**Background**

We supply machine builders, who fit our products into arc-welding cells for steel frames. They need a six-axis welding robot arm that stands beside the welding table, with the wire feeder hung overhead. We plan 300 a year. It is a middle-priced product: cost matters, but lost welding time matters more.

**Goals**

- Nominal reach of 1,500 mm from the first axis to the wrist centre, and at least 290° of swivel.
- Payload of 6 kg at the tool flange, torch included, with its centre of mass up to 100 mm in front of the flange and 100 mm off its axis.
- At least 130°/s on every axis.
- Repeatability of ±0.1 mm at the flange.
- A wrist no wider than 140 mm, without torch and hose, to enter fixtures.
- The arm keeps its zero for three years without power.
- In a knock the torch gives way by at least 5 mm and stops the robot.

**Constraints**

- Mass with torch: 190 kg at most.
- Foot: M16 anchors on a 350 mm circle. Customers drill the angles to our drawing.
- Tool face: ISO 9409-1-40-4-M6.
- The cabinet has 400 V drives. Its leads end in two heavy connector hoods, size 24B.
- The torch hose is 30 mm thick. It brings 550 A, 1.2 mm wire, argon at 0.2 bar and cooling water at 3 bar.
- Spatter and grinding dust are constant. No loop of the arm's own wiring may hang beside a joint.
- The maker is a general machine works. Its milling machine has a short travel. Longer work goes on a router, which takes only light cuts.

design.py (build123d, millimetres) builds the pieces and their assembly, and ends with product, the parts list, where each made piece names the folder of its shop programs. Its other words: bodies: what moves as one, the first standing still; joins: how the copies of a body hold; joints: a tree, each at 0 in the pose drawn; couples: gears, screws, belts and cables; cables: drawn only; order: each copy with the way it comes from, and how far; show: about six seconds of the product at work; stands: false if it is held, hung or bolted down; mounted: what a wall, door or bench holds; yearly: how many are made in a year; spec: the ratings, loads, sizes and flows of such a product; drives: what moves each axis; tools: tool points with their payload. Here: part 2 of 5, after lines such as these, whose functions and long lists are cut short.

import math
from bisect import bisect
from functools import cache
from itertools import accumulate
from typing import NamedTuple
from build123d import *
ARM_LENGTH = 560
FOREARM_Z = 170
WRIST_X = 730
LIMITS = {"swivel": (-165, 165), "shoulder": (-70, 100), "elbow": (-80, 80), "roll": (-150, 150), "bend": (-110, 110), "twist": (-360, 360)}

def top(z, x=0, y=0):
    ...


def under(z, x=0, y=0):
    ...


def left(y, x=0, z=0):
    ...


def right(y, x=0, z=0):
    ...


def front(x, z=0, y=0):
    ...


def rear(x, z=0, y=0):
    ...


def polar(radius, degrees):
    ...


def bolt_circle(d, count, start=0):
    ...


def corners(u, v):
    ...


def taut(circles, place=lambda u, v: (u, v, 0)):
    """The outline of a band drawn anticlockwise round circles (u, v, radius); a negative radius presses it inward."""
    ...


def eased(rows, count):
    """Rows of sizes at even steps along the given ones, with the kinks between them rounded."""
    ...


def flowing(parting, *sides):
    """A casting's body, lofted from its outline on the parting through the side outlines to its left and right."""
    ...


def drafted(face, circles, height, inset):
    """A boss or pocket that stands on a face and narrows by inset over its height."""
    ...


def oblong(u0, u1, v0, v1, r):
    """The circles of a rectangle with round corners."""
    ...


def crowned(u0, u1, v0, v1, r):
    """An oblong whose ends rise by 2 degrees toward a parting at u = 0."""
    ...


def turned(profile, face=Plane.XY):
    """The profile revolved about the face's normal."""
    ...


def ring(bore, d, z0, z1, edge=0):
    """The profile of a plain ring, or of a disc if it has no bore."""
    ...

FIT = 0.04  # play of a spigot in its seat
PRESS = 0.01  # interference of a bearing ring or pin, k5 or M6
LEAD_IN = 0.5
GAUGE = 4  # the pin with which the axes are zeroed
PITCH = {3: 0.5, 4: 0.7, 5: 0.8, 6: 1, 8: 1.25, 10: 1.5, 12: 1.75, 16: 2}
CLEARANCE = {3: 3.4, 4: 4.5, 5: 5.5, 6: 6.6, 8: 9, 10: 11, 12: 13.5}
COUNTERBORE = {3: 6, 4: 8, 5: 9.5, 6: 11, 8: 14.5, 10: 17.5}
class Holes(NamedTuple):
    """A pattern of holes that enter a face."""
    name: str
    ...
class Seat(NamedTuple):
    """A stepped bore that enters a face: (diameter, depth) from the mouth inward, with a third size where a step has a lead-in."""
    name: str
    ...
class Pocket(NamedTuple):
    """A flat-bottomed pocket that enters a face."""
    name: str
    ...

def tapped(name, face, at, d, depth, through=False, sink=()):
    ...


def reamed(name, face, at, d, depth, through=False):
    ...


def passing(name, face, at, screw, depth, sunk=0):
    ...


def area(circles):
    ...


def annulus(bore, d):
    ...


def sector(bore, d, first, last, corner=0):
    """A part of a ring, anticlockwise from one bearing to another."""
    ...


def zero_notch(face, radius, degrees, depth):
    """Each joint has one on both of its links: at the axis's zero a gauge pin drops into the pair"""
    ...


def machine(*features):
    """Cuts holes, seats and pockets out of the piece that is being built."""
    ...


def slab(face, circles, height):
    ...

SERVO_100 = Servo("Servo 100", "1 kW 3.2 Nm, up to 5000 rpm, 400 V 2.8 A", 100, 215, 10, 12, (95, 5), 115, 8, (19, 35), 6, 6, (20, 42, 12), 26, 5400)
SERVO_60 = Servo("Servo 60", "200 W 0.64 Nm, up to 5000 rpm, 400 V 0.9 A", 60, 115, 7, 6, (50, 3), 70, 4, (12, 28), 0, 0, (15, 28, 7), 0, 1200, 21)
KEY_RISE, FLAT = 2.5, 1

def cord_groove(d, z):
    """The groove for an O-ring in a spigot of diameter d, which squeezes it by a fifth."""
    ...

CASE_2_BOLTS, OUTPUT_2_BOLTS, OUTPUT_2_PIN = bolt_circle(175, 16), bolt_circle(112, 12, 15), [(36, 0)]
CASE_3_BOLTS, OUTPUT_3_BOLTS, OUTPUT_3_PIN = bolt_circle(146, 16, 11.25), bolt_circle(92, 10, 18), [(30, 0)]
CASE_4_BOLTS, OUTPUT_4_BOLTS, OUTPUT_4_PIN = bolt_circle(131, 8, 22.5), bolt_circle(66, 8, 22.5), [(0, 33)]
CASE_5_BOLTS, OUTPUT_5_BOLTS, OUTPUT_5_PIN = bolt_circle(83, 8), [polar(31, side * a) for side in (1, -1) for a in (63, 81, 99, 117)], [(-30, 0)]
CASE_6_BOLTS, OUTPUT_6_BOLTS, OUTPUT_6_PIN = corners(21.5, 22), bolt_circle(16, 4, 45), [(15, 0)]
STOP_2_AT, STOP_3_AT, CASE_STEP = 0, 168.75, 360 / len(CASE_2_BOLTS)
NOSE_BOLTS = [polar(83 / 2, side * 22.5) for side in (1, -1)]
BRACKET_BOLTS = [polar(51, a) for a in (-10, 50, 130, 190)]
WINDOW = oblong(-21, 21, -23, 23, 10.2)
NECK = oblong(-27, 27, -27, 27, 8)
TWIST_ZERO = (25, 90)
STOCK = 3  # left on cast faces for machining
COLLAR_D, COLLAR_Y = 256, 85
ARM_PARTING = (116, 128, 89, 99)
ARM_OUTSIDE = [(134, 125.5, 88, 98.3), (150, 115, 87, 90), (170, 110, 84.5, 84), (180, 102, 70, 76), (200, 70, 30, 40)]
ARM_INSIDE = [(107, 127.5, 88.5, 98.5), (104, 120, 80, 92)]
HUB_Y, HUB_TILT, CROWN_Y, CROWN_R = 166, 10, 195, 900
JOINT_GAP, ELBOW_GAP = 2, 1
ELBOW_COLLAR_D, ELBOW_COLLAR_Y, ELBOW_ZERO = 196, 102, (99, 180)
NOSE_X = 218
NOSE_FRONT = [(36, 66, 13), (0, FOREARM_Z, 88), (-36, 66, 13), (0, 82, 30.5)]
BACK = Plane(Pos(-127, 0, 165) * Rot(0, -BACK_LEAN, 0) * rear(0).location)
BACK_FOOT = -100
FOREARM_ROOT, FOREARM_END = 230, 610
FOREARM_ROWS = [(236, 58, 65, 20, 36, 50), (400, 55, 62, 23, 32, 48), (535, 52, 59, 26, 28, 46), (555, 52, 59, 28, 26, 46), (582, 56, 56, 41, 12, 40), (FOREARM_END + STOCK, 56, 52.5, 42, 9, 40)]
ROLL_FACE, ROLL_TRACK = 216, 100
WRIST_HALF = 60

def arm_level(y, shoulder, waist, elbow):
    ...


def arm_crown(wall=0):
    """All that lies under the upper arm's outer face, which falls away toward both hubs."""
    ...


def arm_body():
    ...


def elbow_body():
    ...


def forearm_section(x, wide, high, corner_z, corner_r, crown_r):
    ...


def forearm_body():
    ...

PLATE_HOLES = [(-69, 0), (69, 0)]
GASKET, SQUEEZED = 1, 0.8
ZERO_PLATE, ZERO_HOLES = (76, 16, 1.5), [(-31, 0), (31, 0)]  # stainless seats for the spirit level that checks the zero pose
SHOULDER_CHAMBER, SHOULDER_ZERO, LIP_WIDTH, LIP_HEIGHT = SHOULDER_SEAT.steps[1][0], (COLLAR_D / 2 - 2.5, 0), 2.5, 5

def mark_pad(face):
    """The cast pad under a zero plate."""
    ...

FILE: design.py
def zero_plate_blank():
    with BuildSketch() as blank:
        RectangleRounded(*ZERO_PLATE[:2], 2)
        with Locations(ZERO_HOLES):
            Circle(CLEARANCE[3] / 2, mode=Mode.SUBTRACT)
    return blank.face()


def make_zero_plate():
    with BuildPart() as plate:
        extrude(zero_plate_blank(), ZERO_PLATE[2])
    return plate.part


# ---------------------------------------------------------------- stops of shoulder and elbow
# A steel sector lies on the reducer's case, under five of its screws and on two dowels. Each of its raised ends carries a bonded
# polyurethane buffer, which a lug cast on the arm's hub meets just past the limit. Spans and overrun are in degrees.
STOP_SPAN, HORN_SPAN, BUFFER_SPAN, OVERRUN = 122, 10, 17, 2
STOP_SCREWS, PIN_PLAY = range(-2, 3), 0.5


class Stop(NamedTuple):
    """Heights count from the reducer's flange. middle: the sector's bearing on the case; lug_at: the lug's bearing on the arm."""
    joint: str
    circle: int
    bore: int
    d: int
    back: int
    height: int
    screw: int
    middle: float
    lug_at: float
    lug_face: Plane
    lug_height: int

    def outline(self, span=STOP_SPAN, middle=0):
        return sector(self.bore, self.d, middle - span / 2, middle + span / 2)

    def lug_span(self):
        low, high = LIMITS[self.joint]
        return 360 - (high - low) - STOP_SPAN - 2 * (BUFFER_SPAN + OVERRUN)

    def lug(self):
        return Solid.extrude(self.lug_face * self.outline(self.lug_span(), self.lug_at), (0, self.lug_height, 0))

    def head_room(self):
        half = STOP_SPAN / 2 - HORN_SPAN
        return Pocket("screw face", top(self.height), sector(self.bore - 20, self.d + 20, -half, half, 8.5), self.height - self.back)

    def screw_holes(self):
        return passing("case screws", top(self.back), [polar(self.circle / 2, k * CASE_STEP) for k in STOP_SCREWS], self.screw, self.back)

    def pin_holes(self):
        return reamed("dowels", top(self.back), [polar(self.circle / 2, side * 1.5 * CASE_STEP) for side in (1, -1)], self.screw, self.back, True)

    def pin_slot(self):
        """The second dowel's hole is drawn out along the line to the first."""
        u, v = self.pin_holes().at[1]
        return Pocket("dowel slot", top(self.back), area([(u, v + side * PIN_PLAY, self.screw / 2) for side in (1, -1)]), self.back)

    @property
    def buffer_foot(self):
        """The buffers stand above the heads of the case's other screws."""
        return self.screw + 1


SHOULDER_STOP = Stop("shoulder", 175, 162, 196, 22, 32, 8, STOP_2_AT, 180, right(76), 24)
ELBOW_STOP = Stop("elbow", 146, 135, 158, 20, 29, 6, STOP_3_AT, 180 - STOP_3_AT, right(81, 0, ARM_LENGTH), 22)


def make_stop_block(stop):
    with BuildPart() as block:
        extrude(stop.outline(), stop.height, dir=(0, 0, 1))
        machine(stop.head_room(), stop.screw_holes(), stop.pin_holes().only(0), stop.pin_slot())
    return block.part


def make_stop_buffer(stop):
    with BuildPart() as buffer:
        extrude(top(stop.buffer_foot) * stop.outline(BUFFER_SPAN), stop.height - stop.buffer_foot, dir=(0, 0, 1))
    return buffer.part


# ---------------------------------------------------------------- upper arm and its caps
OUTPUT_2_Y, OUTPUT_3_Y, FLANGE_2_Y, FLANGE_3_Y, LOOP_TOP = 104, 112, 122, 126, 135
CAP_FACE = Plane(Pos(0, HUB_Y - 9, 0) * Rot(-HUB_TILT, 0, 0) * left(0).location)
DISC_FACE = Plane(Pos(0, HUB_Y - 9, ARM_LENGTH) * Rot(HUB_TILT, 0, 0) * left(0).location)
CAP_BOLTS = bolt_circle(170, 3, -90)
ARM_WALL = 7
ARM_MARK = Plane((0, ARM_PARTING[0], ARM_LENGTH + 102), (1, 0, 0), (0, 0, 1))
# Each rolling cable loop: its radius, and the bearing on the arm at which a clip holds it. The grooves are only as long as the
# loops roll, so that each hub is one with the arm's walls over the rest of its rim
SHOULDER_LOOP_R, ELBOW_LOOP_R, SHOULDER_CLIP_AT, ELBOW_CLIP_AT, ELBOW_CHAMBER = 107, 86.5, 33, 203, 187
CLIP_Y, CLIP_WAY, CLIP_DROP = 108, ELBOW_LOOP_R - ELBOW_STOP.circle / 2, 21

SHOULDER_COLLAR = Seat("cable chamber", right(COLLAR_Y + JOINT_GAP), [(SHOULDER_CHAMBER, 13)])
SHOULDER_HUB = Seat("shoulder hub", right(OUTPUT_2_Y - 4), [(140, 4, LEAD_IN)])
SHOULDER_LOOP = Pocket("cable groove", SHOULDER_HUB.face, sector(198, 232, -90, 52, 8), LOOP_TOP + 4 - OUTPUT_2_Y)
ELBOW_HUB = Seat("elbow hub", right(ELBOW_COLLAR_Y + ELBOW_GAP, 0, ARM_LENGTH), [(ELBOW_STOP.bore, 5), (116, OUTPUT_3_Y - ELBOW_COLLAR_Y - ELBOW_GAP, LEAD_IN)])
ELBOW_LOOP = Pocket("cable groove", ELBOW_HUB.face, sector(159, ELBOW_CHAMBER, 87, 222, 6.5), LOOP_TOP - ELBOW_COLLAR_Y - ELBOW_GAP)
ARM_CLIPS = [Plane(right(CLIP_Y, 0, z).location * Rot(0, 0, bearing) * Pos(radius - CLIP_WAY, 0))
             for z, radius, bearing in ((0, SHOULDER_LOOP_R, SHOULDER_CLIP_AT), (ARM_LENGTH, ELBOW_LOOP_R, ELBOW_CLIP_AT))]
ARM_CLIP_SEATS = [Seat("clip seat", face.offset(8), [(18, 8)]) for face in ARM_CLIPS]
ARM_CLIP_THREADS = [tapped("harness clip", face, [(0, 0)], 6, 12) for face in ARM_CLIPS]
ARM_NOTCHES = [zero_notch(SHOULDER_COLLAR.face, *SHOULDER_ZERO, 8), zero_notch(ELBOW_HUB.face, *ELBOW_ZERO, 12)]
OUTPUT_2_HOLES = passing("shoulder screws", right(OUTPUT_2_Y), OUTPUT_2_BOLTS, 10, FLANGE_2_Y - OUTPUT_2_Y)
OUTPUT_3_HOLES = passing("elbow screws", right(OUTPUT_3_Y, 0, ARM_LENGTH), OUTPUT_3_BOLTS, 8, FLANGE_3_Y - OUTPUT_3_Y)
ARM_PINS = [reamed("reducer dowel", holes.face, at, 10, holes.depth, True) for holes, at in ((OUTPUT_2_HOLES, OUTPUT_2_PIN), (OUTPUT_3_HOLES, OUTPUT_3_PIN))]
ARM_GREASE = [tapped("grease port", holes.face, [(0, 0)], 12, holes.depth, True) for holes in (OUTPUT_2_HOLES, OUTPUT_3_HOLES)]
ARM_EARTH = tapped("earth screw", left(FLANGE_2_Y, 0, 32).rotated((0, -90, 0)), [(0, 0)], 5, 11)
SHOULDER_WELL = Seat("screw well", left(CROWN_Y - 5), [(140, CROWN_Y - 5 - FLANGE_2_Y)])
ELBOW_WELL = Seat("screw well", left(CROWN_Y - 5, 0, ARM_LENGTH), [(110, CROWN_Y - 5 - FLANGE_3_Y)])
CAP_SEAT = Seat("cap recess", CAP_FACE.offset(10), [(196, 10)])
CAP_THREADS = tapped("cap screws", CAP_FACE, CAP_BOLTS, 4, 7)
DISC_SEAT = Seat("ring recess", DISC_FACE.offset(10), [(150, 10), (120, 21, LEAD_IN)])
PLUG_THREADS = tapped("plugs", CAP_FACE.offset(10), [(-63, -92), (63, -92)], 12, 20, True, (20, 4))
ARM_MARK_THREADS = tapped("zero plate", ARM_MARK, ZERO_HOLES, 3, 6)


@cache
def arm_room():
    def inner(y, *sizes):
        return arm_level(y, *(size - ARM_WALL - 1 for size in sizes))

    outside = [inner(y - ARM_WALL * (y > HUB_Y), *sizes) for y, *sizes in ARM_OUTSIDE]
    with BuildPart() as room:
        add(flowing(inner(ARM_PARTING[0] + 4, *ARM_PARTING[1:]), outside, [inner(y + ARM_WALL, *sizes) for y, *sizes in ARM_INSIDE]))
        add(arm_crown(ARM_WALL + 1), mode=Mode.INTERSECT)
        split(bisect_by=top(24), keep=Keep.TOP)
        split(bisect_by=top(ARM_LENGTH - 20), keep=Keep.BOTTOM)
        add([turned([(0, 100), (d + 2, 100), (d, FLANGE_3_Y + STOCK, 3), (0, FLANGE_3_Y + STOCK)], left(0, 0, z)) for d, z in ((204, 0), (163, ARM_LENGTH))], mode=Mode.SUBTRACT)
        add([turned([(0, -deep), (d, -deep), (d + 30, 4), (0, 4)], face) for d, deep, face in ((200, 11, CAP_FACE), (150, 14, DISC_FACE))], mode=Mode.SUBTRACT)
    return room.part


def make_upper_arm():
    with BuildPart() as arm:
        add(arm_body())
        add(mark_pad(ARM_MARK))
        add(arm_room(), mode=Mode.SUBTRACT)
        machine(SHOULDER_WELL, ELBOW_WELL, SHOULDER_COLLAR, SHOULDER_HUB, SHOULDER_LOOP, ELBOW_HUB, ELBOW_LOOP, OUTPUT_2_HOLES, OUTPUT_3_HOLES, *ARM_PINS)
        add([SHOULDER_STOP.lug(), ELBOW_STOP.lug()])
        machine(CAP_SEAT, CAP_THREADS, PLUG_THREADS, DISC_SEAT, *ARM_GREASE, ARM_EARTH, *ARM_CLIP_SEATS, *ARM_CLIP_THREADS, *ARM_NOTCHES, ARM_MARK_THREADS)
    return arm.part


CAP_RIM, CAP_DISH = 3, 4
SHOULDER_CAP = [(0, CAP_DISH), (132, CAP_DISH), (140, 0), (186, 0), (186, CAP_RIM, LEAD_IN), (152, CAP_RIM), (142, 6), (132, 7), (0, 7)]
CAP_HOLES = passing("rim", top(CAP_RIM), CAP_BOLTS, 4, CAP_RIM)
ELBOW_RING = [(106, -10.5), (119.8, -10.5, 1), (119.8, 0), (140, 0), (140, 3, 1), (110, 3, LEAD_IN), (110, -8), (106, -8)]
ELBOW_RING_CORD = (DISC_SEAT.steps[1][0], -5)  # an O-ring holds the ring, which is drawn out to free the elbow's screws
# The disc's spigot sticks lightly in the rubber ring and stops on a shoulder; a blade in the groove under its rim lifts it out
DISC_D, DISC_SPIGOT = 85, 75
ELBOW_DISC = [(0, -8), (DISC_SPIGOT, -8, 1), (DISC_SPIGOT, 1), (DISC_D - 5, 1), (DISC_D - 5, 2.5), (DISC_D, 2.5), (DISC_D, 4.5, LEAD_IN), (0, 4.5)]


def make_shoulder_cap():
    with BuildPart() as cap:
        add(turned(SHOULDER_CAP))
        machine(CAP_HOLES)
    return cap.part


def make_elbow_ring():
    with BuildPart() as bezel:
        add(turned(ELBOW_RING))
        add(cord_groove(*ELBOW_RING_CORD), mode=Mode.SUBTRACT)
    return bezel.part


def make_elbow_disc():
    with BuildPart() as centre:
        add(turned(ELBOW_DISC))
    return centre.part


# ---------------------------------------------------------------- axes 3 and 4: elbow housing
SEAT_3_Y, FLOOR_3_Y, MOTOR_3_Y, SEAT_4_X, ROLL_BELT_SPAN = 54, 45.5, 28, 208, 55
HOLLOW_PARTING = [(0, 0, 0), (66, 88, 20), (-33, 238, 24), (-125, 250, 12), (-73, 80, 12)]
HOLLOW_LEFT = [
    [(42, 0, 0), (66, 88, 18.5), (-31, 236, 23), (-123, 247, 11), (-73, 80, 10.5)],
    [(77, 0, 0), (64, 88, 17.5), (-20, 220, 22), (-118, 231, 11), (-73, 80, 9.5)],
    [(90, 0, 0), (54, 88, 17), (-12, 202, 19), (-111, 210, 11), (-73, 80, 9)],
    [(91, 0, 0), (48, 90, 12), (-10, 188, 16), (-102, 194, 10), (-70, 83, 5)],
]
HOLLOW_RIGHT = [[(-y * 0.78, 0, -y * 0.001), *circles] for (y, _, _), *circles in HOLLOW_LEFT]
NOSE_HOLLOW = [(32, 82, 10), (0, FOREARM_Z, 80), (-32, 82, 10)]
NOSE_MOUTH = [(22, 91, 13), (0, FOREARM_Z, 70), (-22, 91, 13), (0, 90, 13)]
MOTOR_3_BAY = [(0, -14, 81), (62, 45, 16), (-62, 45, 16)]
HATCH = crowned(-60, 60, -80, 58, 22)
RIM_BOLTS = [*(polar(80.5, a) for a in range(-18, 199, 36)), (-34, -102), (34, -102)]
COVER_BOLTS = [(side * u, v) for side in (1, -1) for u, v in ((70, -80), (70, 30), (30, 71))]
ELBOW_PLATE_V = -50
ACCESSORY_FACE = left(101, -3, 174)
HOLDER_FACE = right(-97, 6, 124)
HOLDER_BOLTS = [(0, -27), (0, 27)]

ELBOW_SEAT = Seat("cable chamber and reducer seat", left(ELBOW_COLLAR_Y), [
    (ELBOW_CHAMBER, ELBOW_COLLAR_Y - SEAT_3_Y), (133, ELBOW_COLLAR_Y - FLOOR_3_Y, 1), (47, ELBOW_COLLAR_Y + 16 - SEAT_3_Y, LEAD_IN), (36, ELBOW_COLLAR_Y - MOTOR_3_Y - 5)])
CASE_3_THREADS = tapped("elbow reducer", left(SEAT_3_Y), CASE_3_BOLTS, 6, 14)
ELBOW_TRACK = Pocket("cable track", left(SEAT_3_Y), annulus(159, ELBOW_CHAMBER), 10)
ELBOW_REBATE = Seat("joint seal", ELBOW_SEAT.face, [(ELBOW_CHAMBER + 2 * LIP_WIDTH, LIP_HEIGHT - ELBOW_GAP)])
HOUSING_NOTCH = zero_notch(ELBOW_SEAT.face, *ELBOW_ZERO, 8)
MOTOR_3_FACE = Pocket("motor face", right(MOTOR_3_Y - STOCK - 1), area(SERVO_100.square(3)), STOCK + 1)
MOTOR_3_SEAT = Seat("motor spigot", right(MOTOR_3_Y), [(95, 6, LEAD_IN)])
MOTOR_3_THREADS = tapped("elbow motor", MOTOR_3_SEAT.face, SERVO_100.bolts(), 8, 12)
ELBOW_DRAIN = tapped("grease drain", right(MOTOR_3_Y - STOCK), [(0, -60)], 8, FLOOR_3_Y - MOTOR_3_Y + STOCK, True)
NOSE_SEAT = Seat("flange seat", front(NOSE_X, FOREARM_Z), [(146, 26, LEAD_IN)])
RIM_THREADS = tapped("forearm flange", NOSE_SEAT.face, RIM_BOLTS, 5, 14)
BACK_FACE = Pocket("cover face", BACK.offset(12), area(oblong(-130, 130, BACK_FOOT, 140, 11)), 12)
COVER_THREADS = tapped("rear cover", BACK, COVER_BOLTS, 5, 10)
ELBOW_PLATE_THREADS = tapped("harness plate", BACK, [(u, ELBOW_PLATE_V) for u, _ in PLATE_HOLES], 5, 10)
ACCESSORY_THREADS = [
    tapped("accessories", ACCESSORY_FACE, [(-35, 0), (0, 0), (35, 0)], 8, 14),
    tapped("accessories", ACCESSORY_FACE, [(side * 35 + row * 16, row * 26.5) for side in (1, -1) for row in (1, -1)], 6, 14),
]
CLIP_THREADS = tapped("hose clip", left(72, 172, 92), [(3, -13), (-7, 0), (3, 13)], 8, 44, True)
NOSE_THREADS = tapped("accessories", right(-88, 110, FOREARM_Z), corners(40, 15), 6, 12, True)
HOLDER_THREADS = tapped("hose holder", HOLDER_FACE, HOLDER_BOLTS, 6, 20, True)
GROMMET_HOLES = Holes("motor leads", right(-92), [(u, SERVO_100.size / 2 + SERVO_100.socket_rise) for u in (-15, 15)], 12, 24, sink=(20, 7))


def holder_pad(stock=0):
    return drafted(HOLDER_FACE.offset(-14), oblong(-16, 16, -37, 37, 8), 14 + stock, 1)


def motor_3_bay(mouth=-100):
    return drafted(right(mouth), MOTOR_3_BAY, mouth - MOTOR_3_Y + STOCK, 3.5)


@cache
def elbow_room():
    with BuildPart() as room:
        add(flowing(HOLLOW_PARTING, HOLLOW_LEFT, HOLLOW_RIGHT))
        add(slab(front(-40), NOSE_HOLLOW, NOSE_X + 16))
        add(turned([(0, MOTOR_3_Y - STOCK), (162, MOTOR_3_Y - STOCK, 4), (166, SEAT_3_Y + STOCK), (0, SEAT_3_Y + STOCK)], left(0)), mode=Mode.SUBTRACT)
        add(drafted(ACCESSORY_FACE, oblong(-68, 100, -44, 90, 16), -20, 6), mode=Mode.SUBTRACT)
        add(slab(front(NOSE_X - 30), NOSE_MOUTH, 40))
        add(slab(BACK.offset(-24), HATCH, 40))
    return room.part


def make_elbow_housing():
    with BuildPart() as housing:
        add(elbow_body())
        add(holder_pad())
        add(elbow_room(), mode=Mode.SUBTRACT)
        add(motor_3_bay(), mode=Mode.SUBTRACT)
        machine(ELBOW_SEAT, ELBOW_TRACK, ELBOW_REBATE, HOUSING_NOTCH, CASE_3_THREADS, MOTOR_3_FACE, MOTOR_3_SEAT, MOTOR_3_THREADS, ELBOW_DRAIN, NOSE_SEAT, RIM_THREADS)
        machine(BACK_FACE, COVER_THREADS, ELBOW_PLATE_THREADS, *ACCESSORY_THREADS, CLIP_THREADS, NOSE_THREADS, HOLDER_THREADS, GROMMET_HOLES)
    return housing.part


COVER_WALL, COVER_SEAT, COVER_X = 3, 4, -163
COVER_RIM = [(68, -80, 16), (46, 46, 38), (-46, 46, 38), (-68, -80, 16)]
COVER_BACK = [(44, 79, 22), (38, 194, 28), (-38, 194, 28), (-44, 79, 22)]
COVER_BOSS = [(0, 0), (15, 0), (18, 80), (0, 80)]
COVER_WELL = [(0, 0), (CLEARANCE[5], 0), (CLEARANCE[5] + 0.2, COVER_SEAT), (10, COVER_SEAT), (13, 80), (0, 80)]


def cover_wedge(wall=0):
    back = Plane(BACK.location.inverse() * rear(COVER_X).location)
    rim, crown = ([(u, v, r - 1.1 * wall) for u, v, r in circles] for circles in (COVER_RIM, COVER_BACK))
    with BuildPart() as wedge:
        add(Solid.make_loft([taut(rim), back.offset(-wall) * taut(crown)], ruled=True))
        fillet(wedge.faces().filter_by(GeomType.PLANE).sort_by(Axis((0, 0, 0), back.z_dir))[-1].edges(), 6 - wall)
    return wedge.part


def cover_room():
    with BuildPart() as room:
        add(cover_wedge(COVER_WALL))
        add([turned(COVER_BOSS, top(0, *at)) for at in COVER_BOLTS], mode=Mode.SUBTRACT)
    return room.part


def make_rear_cover():
    with BuildPart() as cover:
        add(cover_wedge())
        add(cover_room(), mode=Mode.SUBTRACT)
        add([turned(COVER_WELL, top(0, *at)) for at in COVER_BOLTS], mode=Mode.SUBTRACT)
    return cover.part


def cover_gasket_blank():
    with BuildSketch() as window:
        add(area([(u, v, r - 6) for u, v, r in COVER_RIM]))
        with Locations(COVER_BOLTS):
            Circle(11, mode=Mode.SUBTRACT)
    with BuildSketch() as blank:
        add(area(COVER_RIM))
        add(window.faces().sort_by(SortBy.AREA)[-1], mode=Mode.SUBTRACT)
        with Locations(COVER_BOLTS):
            Circle(CLEARANCE[5] / 2, mode=Mode.SUBTRACT)
    return blank.face()


def make_cover_gasket():
    with BuildPart() as gasket:
        extrude(cover_gasket_blank(), GASKET)
    return gasket.part


FLANGE_THICK = 10
FLANGE_OUTLINE = [(u, v - FOREARM_Z, r) for u, v, r in NOSE_FRONT]
FLANGE_SPIGOT = (146 - FIT, SEAT_4_X - NOSE_X)
ROLL_SEAL_SEAT = Seat("seal seat", top(FLANGE_THICK), [(120, 8, LEAD_IN)])
ROLL_SEAT = Seat("reducer seat", under(FLANGE_SPIGOT[1]), [(112, 24, LEAD_IN)])
CASE_4_THREADS = tapped("roll reducer", ROLL_SEAT.face, CASE_4_BOLTS, 5, 10)
RIM_HOLES = passing("rim", top(FLANGE_THICK), RIM_BOLTS, 5, FLANGE_THICK, 5.5)
ROLL_ZERO = 69.5
ROLL_ZERO_HOLE = reamed("zero hole", top(FLANGE_THICK), [(-ROLL_ZERO, 0)], GAUGE, 6)  # takes the gauge pin through the forearm's notch


def make_forearm_flange():
    with BuildPart() as flange:
        extrude(area(FLANGE_OUTLINE), FLANGE_THICK)
        add(turned(ring(0, FLANGE_SPIGOT[0], FLANGE_SPIGOT[1], 0)))
        machine(ROLL_SEAL_SEAT, ROLL_SEAT, CASE_4_THREADS, RIM_HOLES, ROLL_ZERO_HOLE)
    return flange.part


# The bracket bridges the roll belt and carries its motor; its wide holes let it slide to tension the belt
BRACKET_X, BRACKET_THICK, BRACKET_WALL, SLEEVE_D = 130, 30, 8, 30
BRACKET_OUTLINE = [(23, -ROLL_BELT_SPAN - 22, 9), (0, 0, 60), (-23, -ROLL_BELT_SPAN - 22, 9)]
BELT_POCKET = Pocket("belt room", top(BRACKET_THICK), area([(0, -ROLL_BELT_SPAN, 20), (0, 0, 38)]), BRACKET_THICK - BRACKET_WALL)
BRACKET_HOLES = Holes("reducer screws", top(BRACKET_THICK), BRACKET_BOLTS, 6.4, BRACKET_THICK)
MOTOR_4_SEAT = Seat("motor spigot", under(0, 0, -ROLL_BELT_SPAN), [(50, 4, LEAD_IN), (36, BRACKET_WALL + 1)])
MOTOR_4_THREADS = tapped("roll motor", MOTOR_4_SEAT.face, SERVO_60.bolts(), 4, 10)
SLEEVE_SEAT = Seat("sleeve seat", under(0), [(SLEEVE_D, BRACKET_WALL + 1, LEAD_IN)])
SLEEVE_BOLTS = bolt_circle(39, 2)
SLEEVE_THREADS = tapped("sleeve", under(0), SLEEVE_BOLTS, 3, BRACKET_WALL, True)
SLEEVE_HOLES = passing("collar", under(-4), SLEEVE_BOLTS, 3, 4)
CABLE_SLEEVE = [(24, -4, 2), (48, -4, LEAD_IN), (48, 0), (SLEEVE_D - 0.15, 0), (SLEEVE_D - 0.15, BRACKET_WALL), (SLEEVE_D - 1, BRACKET_WALL + 2), (SLEEVE_D - 1, 104, LEAD_IN), (24, 104, 1)]


def make_motor_bracket():
    with BuildPart() as bracket:
        extrude(area(BRACKET_OUTLINE), BRACKET_THICK)
        machine(BELT_POCKET, BRACKET_HOLES, MOTOR_4_SEAT, MOTOR_4_THREADS, SLEEVE_SEAT, SLEEVE_THREADS)
    return bracket.part


def make_cable_sleeve():
    with BuildPart() as sleeve:
        add(turned(CABLE_SLEEVE))
        machine(SLEEVE_HOLES)
    return sleeve.part


HOSE_D, HOLDER_RISE, HOLDER_WIDTH, HOLDER_GRIP = 30, 38, 26, 44
HOLDER_OUTLINE = [(32, 3, 3), (24, HOLDER_RISE + 4, 11), (0, HOLDER_RISE, 27), (-24, HOLDER_RISE + 4, 11), (-32, 3, 3)]
EYE_D, EYE_EDGE = HOSE_D + 6, 1
EYE_MOUTHS = [Seat("hose eye", face, [(EYE_D, HOLDER_WIDTH / 2, EYE_EDGE)]) for face in (top(HOLDER_WIDTH / 2, 0, HOLDER_RISE), under(-HOLDER_WIDTH / 2, 0, HOLDER_RISE))]
HOLDER_HOLES = passing("screws", left(HOLDER_RISE), [(v, 0) for _, v in HOLDER_BOLTS], 6, HOLDER_RISE)
HOLDER_CAP_HOLES = passing("screws", left(HOLDER_RISE + 27), HOLDER_HOLES.at, 6, 27, HOLDER_RISE + 27 - HOLDER_GRIP)


def eye_half(cap):
    with BuildSketch() as half:
        add(area(HOLDER_OUTLINE))
        with Locations((0, HOLDER_RISE)):
            Circle(EYE_D / 2, mode=Mode.SUBTRACT)
        split(bisect_by=HOLDER_HOLES.face, keep=Keep.TOP if cap else Keep.BOTTOM)
    return half.face()


def make_hose_holder(cap=False):
    with BuildPart() as holder:
        extrude(eye_half(cap), HOLDER_WIDTH / 2, both=True)
        machine(*EYE_MOUTHS, HOLDER_CAP_HOLES if cap else HOLDER_HOLES)
    return holder.part


# ---------------------------------------------------------------- forearm
FOREARM_WALL, ROOT_FLANGE, ROOT_WELL = 6, 16, 80
FOREARM_MOUTH = crowned(-48, 48, -39, 39, 22)
WRIST_BOLTS, WRIST_PINS = corners(46, 44.5), [(0, 46), (0, -46)]
ROOT_SPIGOT = [(0, ROLL_FACE), (ROLL_TRACK, ROLL_FACE, 1), (ROLL_TRACK, FOREARM_ROOT), (0, FOREARM_ROOT)]
ROOT_SEAT = Seat("reducer pilot", rear(ROLL_FACE), [(46, ROOT_FLANGE + STOCK + 1, LEAD_IN)])
ROOT_HOLES = passing("reducer screws", ROOT_SEAT.face, OUTPUT_4_BOLTS, 6, ROOT_FLANGE)
ROOT_PIN = reamed("reducer dowel", ROOT_SEAT.face, OUTPUT_4_PIN, 6, 11)
FOREARM_NOTCH = zero_notch(rear(FOREARM_ROOT), ROLL_ZERO, 0, 14)
WRIST_THREADS = tapped("wrist", front(FOREARM_END), WRIST_BOLTS, 6, 12)
FOREARM_PINS = reamed("wrist dowels", front(FOREARM_END), WRIST_PINS, 5, 9)
FOREARM_MARK = Plane((FOREARM_END - 14, WRIST_HALF - 1.6, 0), (0, 0, 1), (0, 1, 0))
FOREARM_MARK_SEAT = Pocket("zero plate", FOREARM_MARK.offset(2), area(oblong(-55, 55, -9, 9, 6.5)), 2)
FOREARM_MARK_THREADS = tapped("zero plate", FOREARM_MARK, ZERO_HOLES, 3, 6)
FOREARM_PORT = tapped("plug", right(-WRIST_HALF - 1, FOREARM_END - 24, -22), [(0, 0)], 12, 20, True, (20, 3))
FOREARM_SPARE_PORT = Holes("small plug", right(-WRIST_HALF, FOREARM_END - 42, -25), [(0, 0)], 8, 20)


@cache
def forearm_room():
    rows = [(x, wide - FOREARM_WALL, high - FOREARM_WALL, z, r - FOREARM_WALL, crown - FOREARM_WALL) for x, wide, high, z, r, crown in FOREARM_ROWS[:4]]
    rows = [(250, *rows[0][1:]), *rows[1:3], (572, *rows[3][1:])]
    with BuildPart() as room:
        loft([forearm_section(*row) for row in eased(rows, 8)])
        add(turned([(0, ROLL_FACE + ROOT_FLANGE + STOCK), (ROOT_WELL + 4, ROLL_FACE + ROOT_FLANGE + STOCK), (ROOT_WELL + 20, 252), (0, 252)], front(0)))
        add(slab(front(564), FOREARM_MOUTH, FOREARM_END - 554))
    return room.part


def make_forearm():
    with BuildPart() as forearm:
        add(forearm_body())
        split(bisect_by=front(FOREARM_END), keep=Keep.BOTTOM)
        add(turned(ROOT_SPIGOT, front(0)))
        add(forearm_room(), mode=Mode.SUBTRACT)
        add(turned(ring(0, ROOT_WELL, ROOT_FLANGE, ROOT_FLANGE + STOCK + 1), front(ROLL_FACE)), mode=Mode.SUBTRACT)
        machine(ROOT_SEAT, ROOT_HOLES, ROOT_PIN, FOREARM_NOTCH, WRIST_THREADS, FOREARM_PINS, FOREARM_MARK_SEAT, FOREARM_MARK_THREADS, FOREARM_PORT, FOREARM_SPARE_PORT)
    return forearm.part


# ---------------------------------------------------------------- axes 5 and 6: wrist
WRIST_ROOT, WRIST_FLANGE, WRIST_HIGH = FOREARM_END - WRIST_X, 10, 51
CHEEK_R, CHEEK_HIGH, SIDE_COVER = 49, 38, 3
CHEEK_Y, FORK_Y, DRUM_Y, FORK_X = WRIST_HALF - SIDE_COVER - SQUEEZED, 27.5, 27, -53.5
CROSS_X, BELT_FLOOR, SEAT_5_Y, LEAD_FLOOR = -74.5, 43, 34, -39
# A roller on an eccentric hub presses on the bend belt's back and sets its tension
IDLER_X, IDLER_Z, IDLER_D, IDLER_HUB, IDLER_THROW = -50, 16.1, 16, 11, 1.5
SIDE_BOLTS = [(x, side * z) for x, z in ((-113, 30), (-48, 32.5)) for side in (1, -1)]
SIDE_PLUGS = [(0, 0), (-62, 0)]
RETAINER_BOLTS = bolt_circle(47, 2)
WRIST_FLANGE_OUTLINE = oblong(-CHEEK_Y, CHEEK_Y, -WRIST_HIGH, WRIST_HIGH, 8)
FORK_GAP = oblong(FORK_X, 70, -FORK_Y, FORK_Y, 6.5)
# The reducer's bearing locates the drum, and the 6202 the cross shaft; the outer rings of their second bearings slide
FLOAT, BEND_SEAL = 0.5, (70, 78, 5)
# The twist motor's leads end in keyed in-line plugs, which lie open under the right cover. Length, width, height
COUPLERS, COUPLER_X, COUPLER_Z, COUPLER_EAR = {"Power coupler": (28, 13, 12), "Encoder coupler": (22, 11, 9)}, -78, 8, 12

FORK = Pocket("fork", top(CHEEK_R + 1), area(FORK_GAP), 2 * CHEEK_R + 2)
WRIST_RECESSES = [Pocket("recess", face, area(oblong(-96, -30, -22, 22, 8.5)), 8) for face in (top(CHEEK_HIGH), under(-CHEEK_HIGH))]
BELT_ROOM = Pocket("belt room", left(CHEEK_Y), area(oblong(-106, -20, -26, 26, 12)), CHEEK_Y - BELT_FLOOR)
BEND_SEAT = Seat("reducer and seal seat", left(CHEEK_Y), [(90, CHEEK_Y - SEAT_5_Y, LEAD_IN), (BEND_SEAL[1], CHEEK_Y - SEAT_5_Y + BEND_SEAL[2], 0.3), (72, CHEEK_Y - FORK_Y + 1)])
CASE_5_THREADS = tapped("bend reducer", left(SEAT_5_Y), CASE_5_BOLTS, 3, SEAT_5_Y - FORK_Y, True)
CROSS_SEAT = Seat("cross shaft bearings", left(BELT_FLOOR, CROSS_X), [(35, 11, LEAD_IN), (33, BELT_FLOOR + 20), (26, BELT_FLOOR + 32 + FLOAT, LEAD_IN)])
RETAINER_THREADS = tapped("retainer", CROSS_SEAT.face, RETAINER_BOLTS, 3, 6)
IDLER_THREAD = tapped("idler", left(BELT_FLOOR, IDLER_X, IDLER_Z), [(-IDLER_THROW, 0)], 4, 11)
LEAD_ROOM = Pocket("cable room", right(-CHEEK_Y), BELT_ROOM.outline, CHEEK_Y + LEAD_FLOOR)
TRUNNION_SEAT = Seat("bearing seat", right(-CHEEK_Y), [(90, CHEEK_Y + LEAD_FLOOR, LEAD_IN), (72 + FIT / 2, CHEEK_Y + LEAD_FLOOR + 9 + FLOAT, LEAD_IN), (69, CHEEK_Y - FORK_Y + 1)])
SIDE_THREADS = [tapped("side cover", face, SIDE_BOLTS, 3, 7) for face in (left(CHEEK_Y), right(-CHEEK_Y))]
SIDE_NOSE_THREADS = [tapped("side cover", face, NOSE_BOLTS, 3, abs(face.origin.Y) - FORK_Y, True) for face in (left(SEAT_5_Y), right(LEAD_FLOOR))]
COUPLER_THREADS = tapped("couplers", right(LEAD_FLOOR, COUPLER_X), [(0, side * (COUPLER_Z + COUPLER_EAR)) for side in (1, -1)], 3, 6)
MOTOR_5_SEAT = Seat("motor spigot and bevel room", rear(WRIST_ROOT), [(50, 4, LEAD_IN), (38, 63)])
MOTOR_5_THREADS = tapped("bend motor", MOTOR_5_SEAT.face, SERVO_60.bolts(), 4, 9)
WRIST_HOLES = passing("forearm screws", MOTOR_5_SEAT.face, WRIST_BOLTS, 6, WRIST_FLANGE)
WRIST_PIN_HOLES = reamed("dowels", MOTOR_5_SEAT.face, WRIST_PINS, 5, WRIST_FLANGE, True)
LEAD_WAY = Pocket("cable way", MOTOR_5_SEAT.face, area(oblong(37, 51, -17, 17, 6.5)), 18)
BEND_ZERO = CHEEK_R - 1
CHEEK_NOTCH = zero_notch(top(CHEEK_R, 0, -FORK_Y), -5, 90, CHEEK_R - BEND_ZERO + GAUGE / 2)


def cheek_outline():
    with BuildSketch() as cheek:
        Circle(CHEEK_R)
        Rectangle(-WRIST_ROOT, 2 * CHEEK_HIGH, align=(Align.MAX, Align.CENTER))
        fillet(cheek.vertices().filter_by_position(Axis.X, -CHEEK_R, -1), 20)
    return cheek.face()


def make_wrist_housing():
    with BuildPart() as housing:
        extrude(right(0) * cheek_outline(), CHEEK_Y, both=True)
        add(slab(front(WRIST_ROOT), WRIST_FLANGE_OUTLINE, WRIST_FLANGE))
        machine(FORK, *WRIST_RECESSES, BELT_ROOM, BEND_SEAT, CASE_5_THREADS, CROSS_SEAT, RETAINER_THREADS, IDLER_THREAD, LEAD_ROOM, TRUNNION_SEAT, *SIDE_THREADS)
        machine(*SIDE_NOSE_THREADS, COUPLER_THREADS, MOTOR_5_SEAT, MOTOR_5_THREADS, WRIST_HOLES, WRIST_PIN_HOLES, LEAD_WAY, CHEEK_NOTCH)
    return housing.part


SIDE_SPIGOT = (77, 90 - 2 * FIT, 1.8)
SIDE_HOLES = Holes("screws", top(SIDE_COVER), SIDE_BOLTS + NOSE_BOLTS, CLEARANCE[3], SIDE_COVER + SIDE_SPIGOT[2], "countersink", sink=(6.72, 0))
SIDE_PLUG_HOLES = Holes("plugs", top(SIDE_COVER), SIDE_PLUGS, 8, SIDE_COVER)
SIDE_DISH = Seat("centre dish", top(SIDE_COVER), [(24, 1)])
SIDE_EDGE = 1.5


def make_wrist_cover():
    with BuildPart() as cover:
        extrude(cheek_outline(), SIDE_COVER)
        chamfer(cover.edges().group_by(Axis.Z)[-1], SIDE_EDGE)
        add(turned(ring(*SIDE_SPIGOT[:2], -SIDE_SPIGOT[2], 0)))
        machine(SIDE_HOLES, SIDE_DISH, SIDE_PLUG_HOLES)
    return cover.part

def wrist_gasket_blank():
    with BuildSketch() as blank:
        add(cheek_outline())
        add(BELT_ROOM.outline, mode=Mode.SUBTRACT)
        Circle(BEND_SEAT.steps[0][0] / 2 + 0.2, mode=Mode.SUBTRACT)
        with Locations(SIDE_BOLTS):
            Circle(CLEARANCE[3] / 2, mode=Mode.SUBTRACT)
    return blank.face()


def make_wrist_gasket():
    with BuildPart() as gasket:
        extrude(wrist_gasket_blank(), GASKET)
    return gasket.part


MITRE_TEETH, MITRE_BACK, MITRE_FACE, BELT_Y = 20, 28, 6, 45.5
CROSS_SHAFT = [(0, -32), (10 + PRESS, -32, LEAD_IN), (10 + PRESS, -24), (12 - FIT, -24), (12 - FIT, MITRE_BACK), (18, MITRE_BACK), (18, 32),
               (15 + PRESS, 32), (15 + PRESS, BELT_Y, LEAD_IN), (8 - FIT / 2, BELT_Y), (8 - FIT / 2, 56, LEAD_IN), (0, 56)]
CROSS_FLATS = [Pocket("set screw flat", front(d / 2, z), area(oblong(-12, 12, -3.5, 3.5, 3.2)), FLAT) for d, z in ((12, MITRE_BACK - 4), (8, 50.25))]
RETAINER_THICK = 1.5
GEAR_SPACER = ring(SERVO_60.shaft[0] + 0.1, 15, 0, CROSS_X - MITRE_BACK - WRIST_ROOT)  # sets the motor's bevel gear from the shaft's shoulder


def make_gear_spacer():
    with BuildPart() as spacer:
        add(turned(GEAR_SPACER))
    return spacer.part


def make_cross_shaft():
    with BuildPart() as shaft:
        add(turned(CROSS_SHAFT))
        machine(*CROSS_FLATS)
    return shaft.part


def retainer_blank():
    with BuildSketch() as blank:
        add(area([(RETAINER_BOLTS[0][0], 0, 5), (0, 1, 19), (RETAINER_BOLTS[1][0], 0, 5), (0, -1, 19)]))
        Circle(16, mode=Mode.SUBTRACT)
        with Locations(RETAINER_BOLTS):
            Circle(CLEARANCE[3] / 2, mode=Mode.SUBTRACT)
    return blank.face()


def make_bearing_retainer():
    with BuildPart() as retainer:
        extrude(retainer_blank(), RETAINER_THICK)
    return retainer.part


DRUM_R, NECK_ROOT, NECK_X, WINDOW_FLOOR = 48.5, 44, 56, -39.5
TRUNNION_BOLTS = bolt_circle(42, 4, 45)
MOTOR_6_ROOM = Pocket("motor room", front(NECK_X), area(WINDOW), NECK_X - WINDOW_FLOOR)
LEAD_GROOVE = Seat("lead groove", front(NECK_X, 0, -14.5), [(22, NECK_X + 8)])  # the motor's leads lie in it while the motor slides in
DRUM_NOTCH = zero_notch(right(-DRUM_Y), BEND_ZERO, 90, 6)
DRUM_PIN = reamed("reducer dowel", left(DRUM_Y), OUTPUT_5_PIN, 4, 7, True)
DRUM_PILOTS = [Seat("pilot", face, [(28, 8, LEAD_IN)]) for face in (left(DRUM_Y), right(-DRUM_Y))]
OUTPUT_5_HOLES = passing("reducer screws", left(DRUM_Y), OUTPUT_5_BOLTS, 3, 24)
OUTPUT_5_WELLS = Holes("screw wells", right(-DRUM_Y), OUTPUT_5_BOLTS, CLEARANCE[3], 30.5, sink=(COUNTERBORE[3], 30))
CASE_6_THREADS = tapped("twist reducer", front(NECK_X), CASE_6_BOLTS, 3, 8)
TRUNNION_THREADS = tapped("trunnion", right(-DRUM_Y), TRUNNION_BOLTS, 3, 7, True)
TRUNNION = [(22, -3, LEAD_IN), (28 - FIT, -3, LEAD_IN), (28 - FIT, 0), (55 + PRESS, 0, LEAD_IN), (55 + PRESS, 12), (59, 12), (59, 14, LEAD_IN), (22, 14, 3)]
TRUNNION_HOLES = passing("screws", top(14), TRUNNION_BOLTS, 3, 14, 3.5)


def drum_outline(neck):
    with BuildSketch() as side:
        Circle(DRUM_R)
        Rectangle(NECK_X + 1, 2 * DRUM_Y, align=(Align.MIN, Align.CENTER))
        fillet(side.vertices().filter_by_position(Axis.X, 1, NECK_ROOT), 6.5)
        split(bisect_by=front(neck), keep=Keep.BOTTOM)
    return side.face()


def make_wrist_drum():
    with BuildPart() as drum:
        extrude(right(0) * drum_outline(NECK_ROOT), DRUM_Y, both=True)
        add(slab(front(NECK_ROOT), NECK, NECK_X - NECK_ROOT))
        machine(MOTOR_6_ROOM, LEAD_GROOVE, DRUM_NOTCH, DRUM_PIN, *DRUM_PILOTS, OUTPUT_5_HOLES, OUTPUT_5_WELLS, CASE_6_THREADS, TRUNNION_THREADS)
    return drum.part


def make_trunnion():
    with BuildPart() as trunnion:
        add(turned(TRUNNION))
        machine(TRUNNION_HOLES)
    return trunnion.part


# Tool face to ISO 9409-1-40-4-M6: spigot 50 h8 and recess 25 H7, both 6 deep, and a pin hole 6 H7.
TOOL_BOLTS, TOOL_PIN, TOOL_RECESS, TOOL_SPIGOT, TOOL_DEPTH, TOOL_D = bolt_circle(40, 4, 45), [(0, 20)], 25, 50, 6, 60
TOOL_FLANGE = [(0, -13), (38, -13), (38, -15, LEAD_IN), (50, -15), (50, -11), (TOOL_D, -11, 1), (TOOL_D, -TOOL_DEPTH, LEAD_IN), (TOOL_SPIGOT - FIT / 2, -TOOL_DEPTH),
               (TOOL_SPIGOT - FIT / 2, 0, LEAD_IN), (TOOL_RECESS, 0, LEAD_IN), (TOOL_RECESS, -TOOL_DEPTH), (0, -TOOL_DEPTH)]
TOOL_THREADS = tapped("tool screws", top(0), TOOL_BOLTS, 6, 9)
TOOL_PIN_HOLE = reamed("tool pin", top(0), TOOL_PIN, 6, 6)
OUTPUT_6_HOLES = passing("reducer screws", top(-TOOL_DEPTH), OUTPUT_6_BOLTS, 4, 7, 4)
FLANGE_PIN = reamed("reducer dowel", under(-13), OUTPUT_6_PIN, 4, 5.5)
FLANGE_NOTCH = zero_notch(under(-15), TWIST_ZERO[0], -TWIST_ZERO[1], 4)


def make_tool_flange():
    with BuildPart() as flange:
        add(turned(TOOL_FLANGE))
        machine(TOOL_THREADS, TOOL_PIN_HOLE, OUTPUT_6_HOLES, FLANGE_PIN, FLANGE_NOTCH)
    return flange.part


# ---------------------------------------------------------------- torch mount
INSULATION, ADAPTER_END, STEM_D = 3, 19, 20
INSULATING_DISC = [(0, 0), (TOOL_SPIGOT + FIT, 0), (TOOL_SPIGOT + FIT, -5, LEAD_IN), (TOOL_D + 2, -5), (TOOL_D + 2, INSULATION),
                   (STEM_D - 0.1, INSULATION), (STEM_D - 0.1, 6, LEAD_IN), (0, 6)]
DISC_HOLES = [Holes("screw bushes", top(INSULATION), TOOL_BOLTS, 8.2, INSULATION), Holes("pin", top(INSULATION), TOOL_PIN, 6.2, INSULATION)]
ADAPTER = ring(STEM_D, TOOL_D, INSULATION, ADAPTER_END, LEAD_IN)
ADAPTER_HOLES = Holes("screw bushes", top(ADAPTER_END), TOOL_BOLTS, 8.2, ADAPTER_END - INSULATION, sink=(13, 8))
ADAPTER_PIN = reamed("pin", top(ADAPTER_END), TOOL_PIN, 6, ADAPTER_END - INSULATION, True)
STEM_SCREWS = [tapped("stem screw", face, [(0, 0)], 6, 21, True) for face in (front(TOOL_D / 2, 12), rear(-TOOL_D / 2, 12))]


def make_insulating_disc():
    with BuildPart() as insulator:
        add(turned(INSULATING_DISC))
        machine(*DISC_HOLES)
    return insulator.part


def make_sensor_adapter():
    with BuildPart() as adapter:
        add(turned(ADAPTER))
        machine(ADAPTER_HOLES, ADAPTER_PIN, *STEM_SCREWS)
    return adapter.part


# The mount's pieces are built along z, which is the tool's x; the torch stands off along their y and leans in.
TORCH_LEAN = 14
TORCH_FACE = Plane(Pos(0, 102, 72) * Rot(TORCH_LEAN, 0, 0))
YOKE_D, YOKE_FROM, YOKE_TO, YOKE_ARM, YOKE_UNDER, YOKE_TOP, YOKE_HEEL = 86, 21, 41, 18, 47, 76, 50
HEEL_FACE = Plane((0, YOKE_HEEL, YOKE_FROM), (1, 0, 0), (0, 1, -1))
SENSOR_D, SENSOR_END, SENSOR_BOLTS = 80, 75, bolt_circle(52, 4, 45)
CLAMP_BOLTS = [(-9, -42), (9, -42)]
# The yoke's hollow back lets the sensor give way by 8 mm or 10 degrees before anything meets the adapter
YOKE_FLOOR, STEM_WAY = ADAPTER_END + 9, 36
YOKE_BORE = Seat("hollow and stem way", under(YOKE_FROM), [(78, YOKE_FLOOR - YOKE_FROM), (STEM_WAY, YOKE_TO - YOKE_FROM + 1)])
YOKE_HOLES = passing("sensor screws", under(YOKE_FLOOR), SENSOR_BOLTS, 5, YOKE_TO - YOKE_FLOOR, 5.5)
CLAMP_THREADS = tapped("torch clamp", TORCH_FACE, CLAMP_BOLTS, 6, 14)


def yoke_outline():
    with BuildSketch() as outline:
        Circle(YOKE_D / 2)
        Rectangle(2 * YOKE_ARM, YOKE_TOP, align=(Align.CENTER, Align.MIN))
        fillet(outline.vertices().filter_by_position(Axis.Y, 1, YOKE_D / 2), 11)
    return outline.face()


def make_torch_bracket():
    with BuildPart() as bracket:
        extrude(top(YOKE_FROM) * yoke_outline(), SENSOR_END - YOKE_FROM)
        with Locations((0, YOKE_UNDER, YOKE_TO)):
            Box(100, 100, 100, align=(Align.CENTER, Align.MAX, Align.MIN), mode=Mode.SUBTRACT)
        split(bisect_by=TORCH_FACE, keep=Keep.BOTTOM)
        split(bisect_by=HEEL_FACE, keep=Keep.BOTTOM)
        machine(YOKE_BORE, YOKE_HOLES, CLAMP_THREADS)
    return bracket.part


CLAMP_THICK, CLAMP_D, CLAMP_BORE, CLAMP_EAR, CLAMP_SLIT = 20, 58, 40, (11, 39), 2
CLAMP_SEAT = Seat("torch seat", top(CLAMP_THICK), [(CLAMP_BORE, CLAMP_THICK + 1, LEAD_IN)])
KEY_D, KEY_Z = 4, 4
KEY_SLOT = Pocket("key slot", under(0), area([(0, CLAMP_BORE / 2 + 5, KEY_D / 2), (0, CLAMP_BORE / 2 - 5, KEY_D / 2)]), KEY_Z + KEY_D)  # clocks the torch
CLAMP_FOOT_HOLES = passing("bracket screws", top(CLAMP_THICK), CLAMP_BOLTS, 6, CLAMP_THICK, 7)
PINCH_HOLE = passing("pinch screw", front(CLAMP_EAR[0], CLAMP_THICK / 2, 33), [(0, 0)], 5, CLAMP_EAR[0] - 0.5)
PINCH_THREAD = tapped("pinch screw", rear(-CLAMP_EAR[0], CLAMP_THICK / 2, 33), [(0, 0)], 5, CLAMP_EAR[0] - 0.5, True)


def clamp_outline():
    with BuildSketch() as outline:
        add(area([(YOKE_ARM - 4, -50, 4), (0, 0, CLAMP_D / 2 - 2), (4 - YOKE_ARM, -50, 4)]))
        Rectangle(2 * CLAMP_EAR[0], CLAMP_EAR[1], align=(Align.CENTER, Align.MIN))
        fillet(outline.vertices().filter_by_position(Axis.Y, 20, 30), 5.5)
        fillet(outline.vertices().group_by(Axis.Y)[-1], 1)
    return outline.face()


def make_torch_clamp():
    with BuildPart() as clamp:
        extrude(clamp_outline(), CLAMP_THICK)
        machine(CLAMP_SEAT, KEY_SLOT, CLAMP_FOOT_HOLES, PINCH_HOLE, PINCH_THREAD)
        Box(CLAMP_SLIT, CLAMP_EAR[1], CLAMP_THICK, align=(Align.CENTER, Align.MIN, Align.MIN), mode=Mode.SUBTRACT)
    return clamp.part


# ---------------------------------------------------------------- torch
# Current: coupling, body, collar, neck, tip holder, tip. Brass union nuts press the two contact faces; handle, sleeve, nut and the
# neck's sleeve cover all live metal and part it from the mount.
# Wire: through the liner. Gas: round the liner, in the brazed inner tube, and out by the holder's ports.
# Coolant: outside the inner tube; forward through the thin hose to the tip holder, and back through the neck
FINE = 1.5
HANDLE_END, COUPLING_END, BODY_BACK, BODY_END = -76, -58, -30, 44
SOCKET_D, SOCKET_DEPTH, CONTACT_D, CONTACT_THICK, SHANK_D, COLLAR_FLOOR, COLLAR_LENGTH = 26, 8, 32, 5, 24, 6, 16
NECK_D, NECK_WALL, NECK_FROM, NECK_STRAIGHT, NECK_R, NECK_BEND, NECK_TAIL, NECK_SKIN = 20, 1.5, BODY_END + COLLAR_FLOOR, 90, 110, 36, 30, 23
NOZZLE_FACE = Plane(Pos(0, -NECK_R, NECK_FROM + NECK_STRAIGHT) * Rot(NECK_BEND, 0, 0) * Pos(0, NECK_R, NECK_TAIL))
BOND = 0.1  # play of a brazed or glued seat
SPIGOT_END = SQUEEZED - SOCKET_DEPTH
INNER_D, GAS_BORE, INNER_FROM, INNER_PAST, LINER_D = 8, 7, BODY_END + SPIGOT_END, 2, 4
COOLANT_D, COOLANT_WAYS, GAS_INLET, INDEX_PIN, SEAL_D = 3, bolt_circle(13.8, 2), (0, -7), [(0, 9)], 23
# Threads and their reliefs as (diameter, from, to)
UNION_THREAD, NOZZLE_THREAD, TIP_THREAD = (34, -14, 2), (24, 17, 9), (8, 36, 26)
HANDLE_THREAD, NUT_THREAD = (UNION_THREAD[0], BODY_BACK, BODY_BACK - UNION_THREAD[1]), (UNION_THREAD[0], BODY_END, BODY_END + UNION_THREAD[1])
BODY_RELIEFS, NOZZLE_RELIEF, NOZZLE_INSIDE = [(31, -16, -12), (31, 26, 30)], (22, 6, 9), (NOZZLE_THREAD[0], 6, 20)


def stretch(d, z0, z1):
    return [(d, z0), (d, z1)]


SLEEVE_FROM, SLEEVE_FLANGE, SLEEVE_TO, HANDLE_D = -9, -5, 25, 44
TORCH_SLEEVE = [*stretch(UNION_THREAD[0] + BOND, SLEEVE_TO, SLEEVE_FROM), *stretch(CLAMP_BORE, SLEEVE_FROM, SLEEVE_FLANGE), *stretch(HANDLE_D, SLEEVE_FLANGE, 0),
                (CLAMP_BORE - FIT, 0), (CLAMP_BORE - FIT, SLEEVE_TO, LEAD_IN)]
KEY_HOLE = reamed("key pin", right(-UNION_THREAD[0] / 2, 0, KEY_Z), [(0, 0)], KEY_D, 5)
SLEEVE_KEY_HOLE = reamed("key pin", right(-CLAMP_BORE / 2, 0, KEY_Z), [(0, 0)], KEY_D, 4, True)
SOCKET_FLOORS = [under(BODY_BACK + SOCKET_DEPTH), top(BODY_END - SOCKET_DEPTH)]
TORCH_BODY = [(SOCKET_D, BODY_BACK + SOCKET_DEPTH), (SOCKET_D, BODY_BACK, 0.3), (*HANDLE_THREAD[:2], 1), HANDLE_THREAD[::2], *stretch(*BODY_RELIEFS[0]),
              *stretch(37, BODY_RELIEFS[0][2], SLEEVE_FROM), *stretch(UNION_THREAD[0], SLEEVE_FROM, BODY_RELIEFS[1][1]), *stretch(*BODY_RELIEFS[1]), NUT_THREAD[::2],
              (*NUT_THREAD[:2], 1), (SOCKET_D, BODY_END, 0.3), (SOCKET_D, BODY_END - SOCKET_DEPTH), *stretch(GAS_BORE, BODY_END - SOCKET_DEPTH, BODY_BACK + SOCKET_DEPTH)]
COOLANT_HOLES = Holes("coolant ways", SOCKET_FLOORS[0], COOLANT_WAYS, COOLANT_D, BODY_END - BODY_BACK - 2 * SOCKET_DEPTH)
INDEX_PIN_HOLES = [reamed("index pin", floor, INDEX_PIN, 4, 5) for floor in SOCKET_FLOORS]

# Collar, coupling and union nut are built from their contact face, with z pointing away from the body.
JOINT_END = [(SOCKET_D - FIT, SPIGOT_END, LEAD_IN), (SOCKET_D - FIT, 0), *stretch(CONTACT_D, 0, CONTACT_THICK), (SHANK_D, CONTACT_THICK)]
NECK_COLLAR = [*JOINT_END, (SHANK_D, COLLAR_LENGTH, LEAD_IN), *stretch(NECK_D + BOND, COLLAR_LENGTH, COLLAR_FLOOR), *stretch(INNER_D + BOND, COLLAR_FLOOR, SPIGOT_END)]
INDEX_HOLE = reamed("index hole", under(SPIGOT_END), [(u, -v) for u, v in INDEX_PIN], 4 + FIT / 2, 5)
COLLAR_WAYS = Holes("coolant ways", under(SPIGOT_END), COOLANT_WAYS, COOLANT_D, COLLAR_FLOOR - SPIGOT_END)
UNION_D, UNION_END = 39, 8
UNION_NUT = [*stretch(*UNION_THREAD), *stretch(UNION_THREAD[0] - FINE, UNION_THREAD[2], CONTACT_THICK), *stretch(SHANK_D + 1, CONTACT_THICK, UNION_END),
             (UNION_D, UNION_END, 1), (UNION_D, UNION_THREAD[1], LEAD_IN)]
# Handle and nut are pressed onto the knurl of their union nuts, and reach over the sleeve's ends.
GRIP_BORE, GRIP_MOUTH = UNION_D - 2 * FIT, CLAMP_BORE + 0.5
TORCH_HANDLE = [(32.5, HANDLE_END, 1), (39, HANDLE_END, 1), (HANDLE_D, HANDLE_END + 12), (HANDLE_D, SLEEVE_FLANGE - 0.5, LEAD_IN), *stretch(GRIP_MOUTH, SLEEVE_FLANGE - 0.5, HANDLE_THREAD[2]),
                *stretch(GRIP_BORE, HANDLE_THREAD[2], BODY_BACK - UNION_END), (32.5, BODY_BACK - UNION_END)]
NUT_D, NUT_FROM, NUT_END, NUT_BORE = 46, CLAMP_THICK + 1, 74, SHANK_D + 1
TORCH_NUT = [*stretch(GRIP_MOUTH, NUT_FROM, NUT_THREAD[2]), *stretch(GRIP_BORE, NUT_THREAD[2], BODY_END + UNION_END), *stretch(NUT_BORE, BODY_END + UNION_END, NUT_END),
             (NUT_D, NUT_END, 3), (NUT_D, NUT_FROM, 1)]
NUT_FLUTES = [Seat("flute", top(NUT_END, *at), [(13, 40)]) for at in bolt_circle(NUT_D + 10, 8)]

# The nozzle screws onto a brass seat. Seat and alumina bush are cemented onto the cooled end of the neck, which takes the nozzle's heat
HOLDER_D, HOLDER_SPIGOT, HOLDER_BORE = 14, NECK_D - 2 * NECK_WALL - BOND, TIP_THREAD[0] - PITCH[TIP_THREAD[0]]
TIP_HOLDER = [*stretch(INNER_D + BOND, INNER_PAST, -5), (HOLDER_SPIGOT, -5, LEAD_IN), (HOLDER_SPIGOT, 0), *stretch(NECK_D, 0, 2), (HOLDER_D, 2), (HOLDER_D, TIP_THREAD[1], LEAD_IN),
              *stretch(*TIP_THREAD), *stretch(HOLDER_BORE, TIP_THREAD[2], INNER_PAST)]
GAS_HOLES = [Holes("gas ports", face, [(0, 0)], 3, HOLDER_D) for face in (front(HOLDER_D / 2, 22), left(HOLDER_D / 2, 0, 22))]
BUSH_FROM, BUSH_STEP, BUSH_TO, BUSH_NOSE = -22, 4, 19, 18
NOZZLE_INSULATOR = [*stretch(NECK_SKIN, BUSH_FROM, BUSH_STEP), *stretch(BUSH_NOSE, BUSH_STEP, BUSH_TO), *stretch(HOLDER_D + BOND, BUSH_TO, 2), *stretch(NECK_D + BOND, 2, BUSH_FROM)]
NOZZLE_D, NOZZLE_CONE, NOZZLE_END, NOZZLE_MOUTH = 28, 42, 60, 16
NOZZLE_SEAT = [*stretch(NECK_SKIN + BOND, BUSH_STEP, -16), (NOZZLE_D, -16, 1), (NOZZLE_D, NOZZLE_RELIEF[1]), *stretch(*NOZZLE_RELIEF), NOZZLE_THREAD[::2], (*NOZZLE_THREAD[:2], 1),
               *stretch(BUSH_NOSE + BOND, NOZZLE_THREAD[1], BUSH_STEP)]
GAS_NOZZLE = [*stretch(*NOZZLE_INSIDE), *stretch(NOZZLE_INSIDE[0] - FINE, NOZZLE_INSIDE[2], NOZZLE_CONE), (NOZZLE_MOUTH, NOZZLE_END), (20, NOZZLE_END), (NOZZLE_D, NOZZLE_CONE),
              (NOZZLE_D, NOZZLE_INSIDE[1], LEAD_IN)]


def make_torch_sleeve():
    with BuildPart() as sleeve:
        add(turned(TORCH_SLEEVE))
        machine(SLEEVE_KEY_HOLE)
    return sleeve.part


def make_torch_body():
    with BuildPart() as body:
        add(turned(TORCH_BODY))
        machine(COOLANT_HOLES, *INDEX_PIN_HOLES, KEY_HOLE)
    return body.part


def coupling_seal_blank():
    with BuildSketch() as blank:
        add(annulus(GAS_BORE, SEAL_D))
        with Locations(COOLANT_WAYS):
            Circle(COOLANT_D / 2, mode=Mode.SUBTRACT)
        with Locations((0, INDEX_PIN[0][1] - 2.1)):
            Rectangle(4.2, SEAL_D, align=(Align.CENTER, Align.MIN), mode=Mode.SUBTRACT)
    return blank.face()


def make_coupling_seal():
    with BuildPart() as seal:
        extrude(coupling_seal_blank(), GASKET)
    return seal.part


def make_union_nut():
    with BuildPart() as nut:
        add(turned(UNION_NUT))
    return nut.part


def make_torch_handle():
    with BuildPart() as handle:
        add(turned(TORCH_HANDLE))
    return handle.part


def make_torch_nut():
    with BuildPart() as nut:
        add(turned(TORCH_NUT))
        machine(*NUT_FLUTES)
    return nut.part


def make_neck_collar():
    with BuildPart() as collar:
        add(turned(NECK_COLLAR))
        machine(INDEX_HOLE, COLLAR_WAYS)
    return collar.part
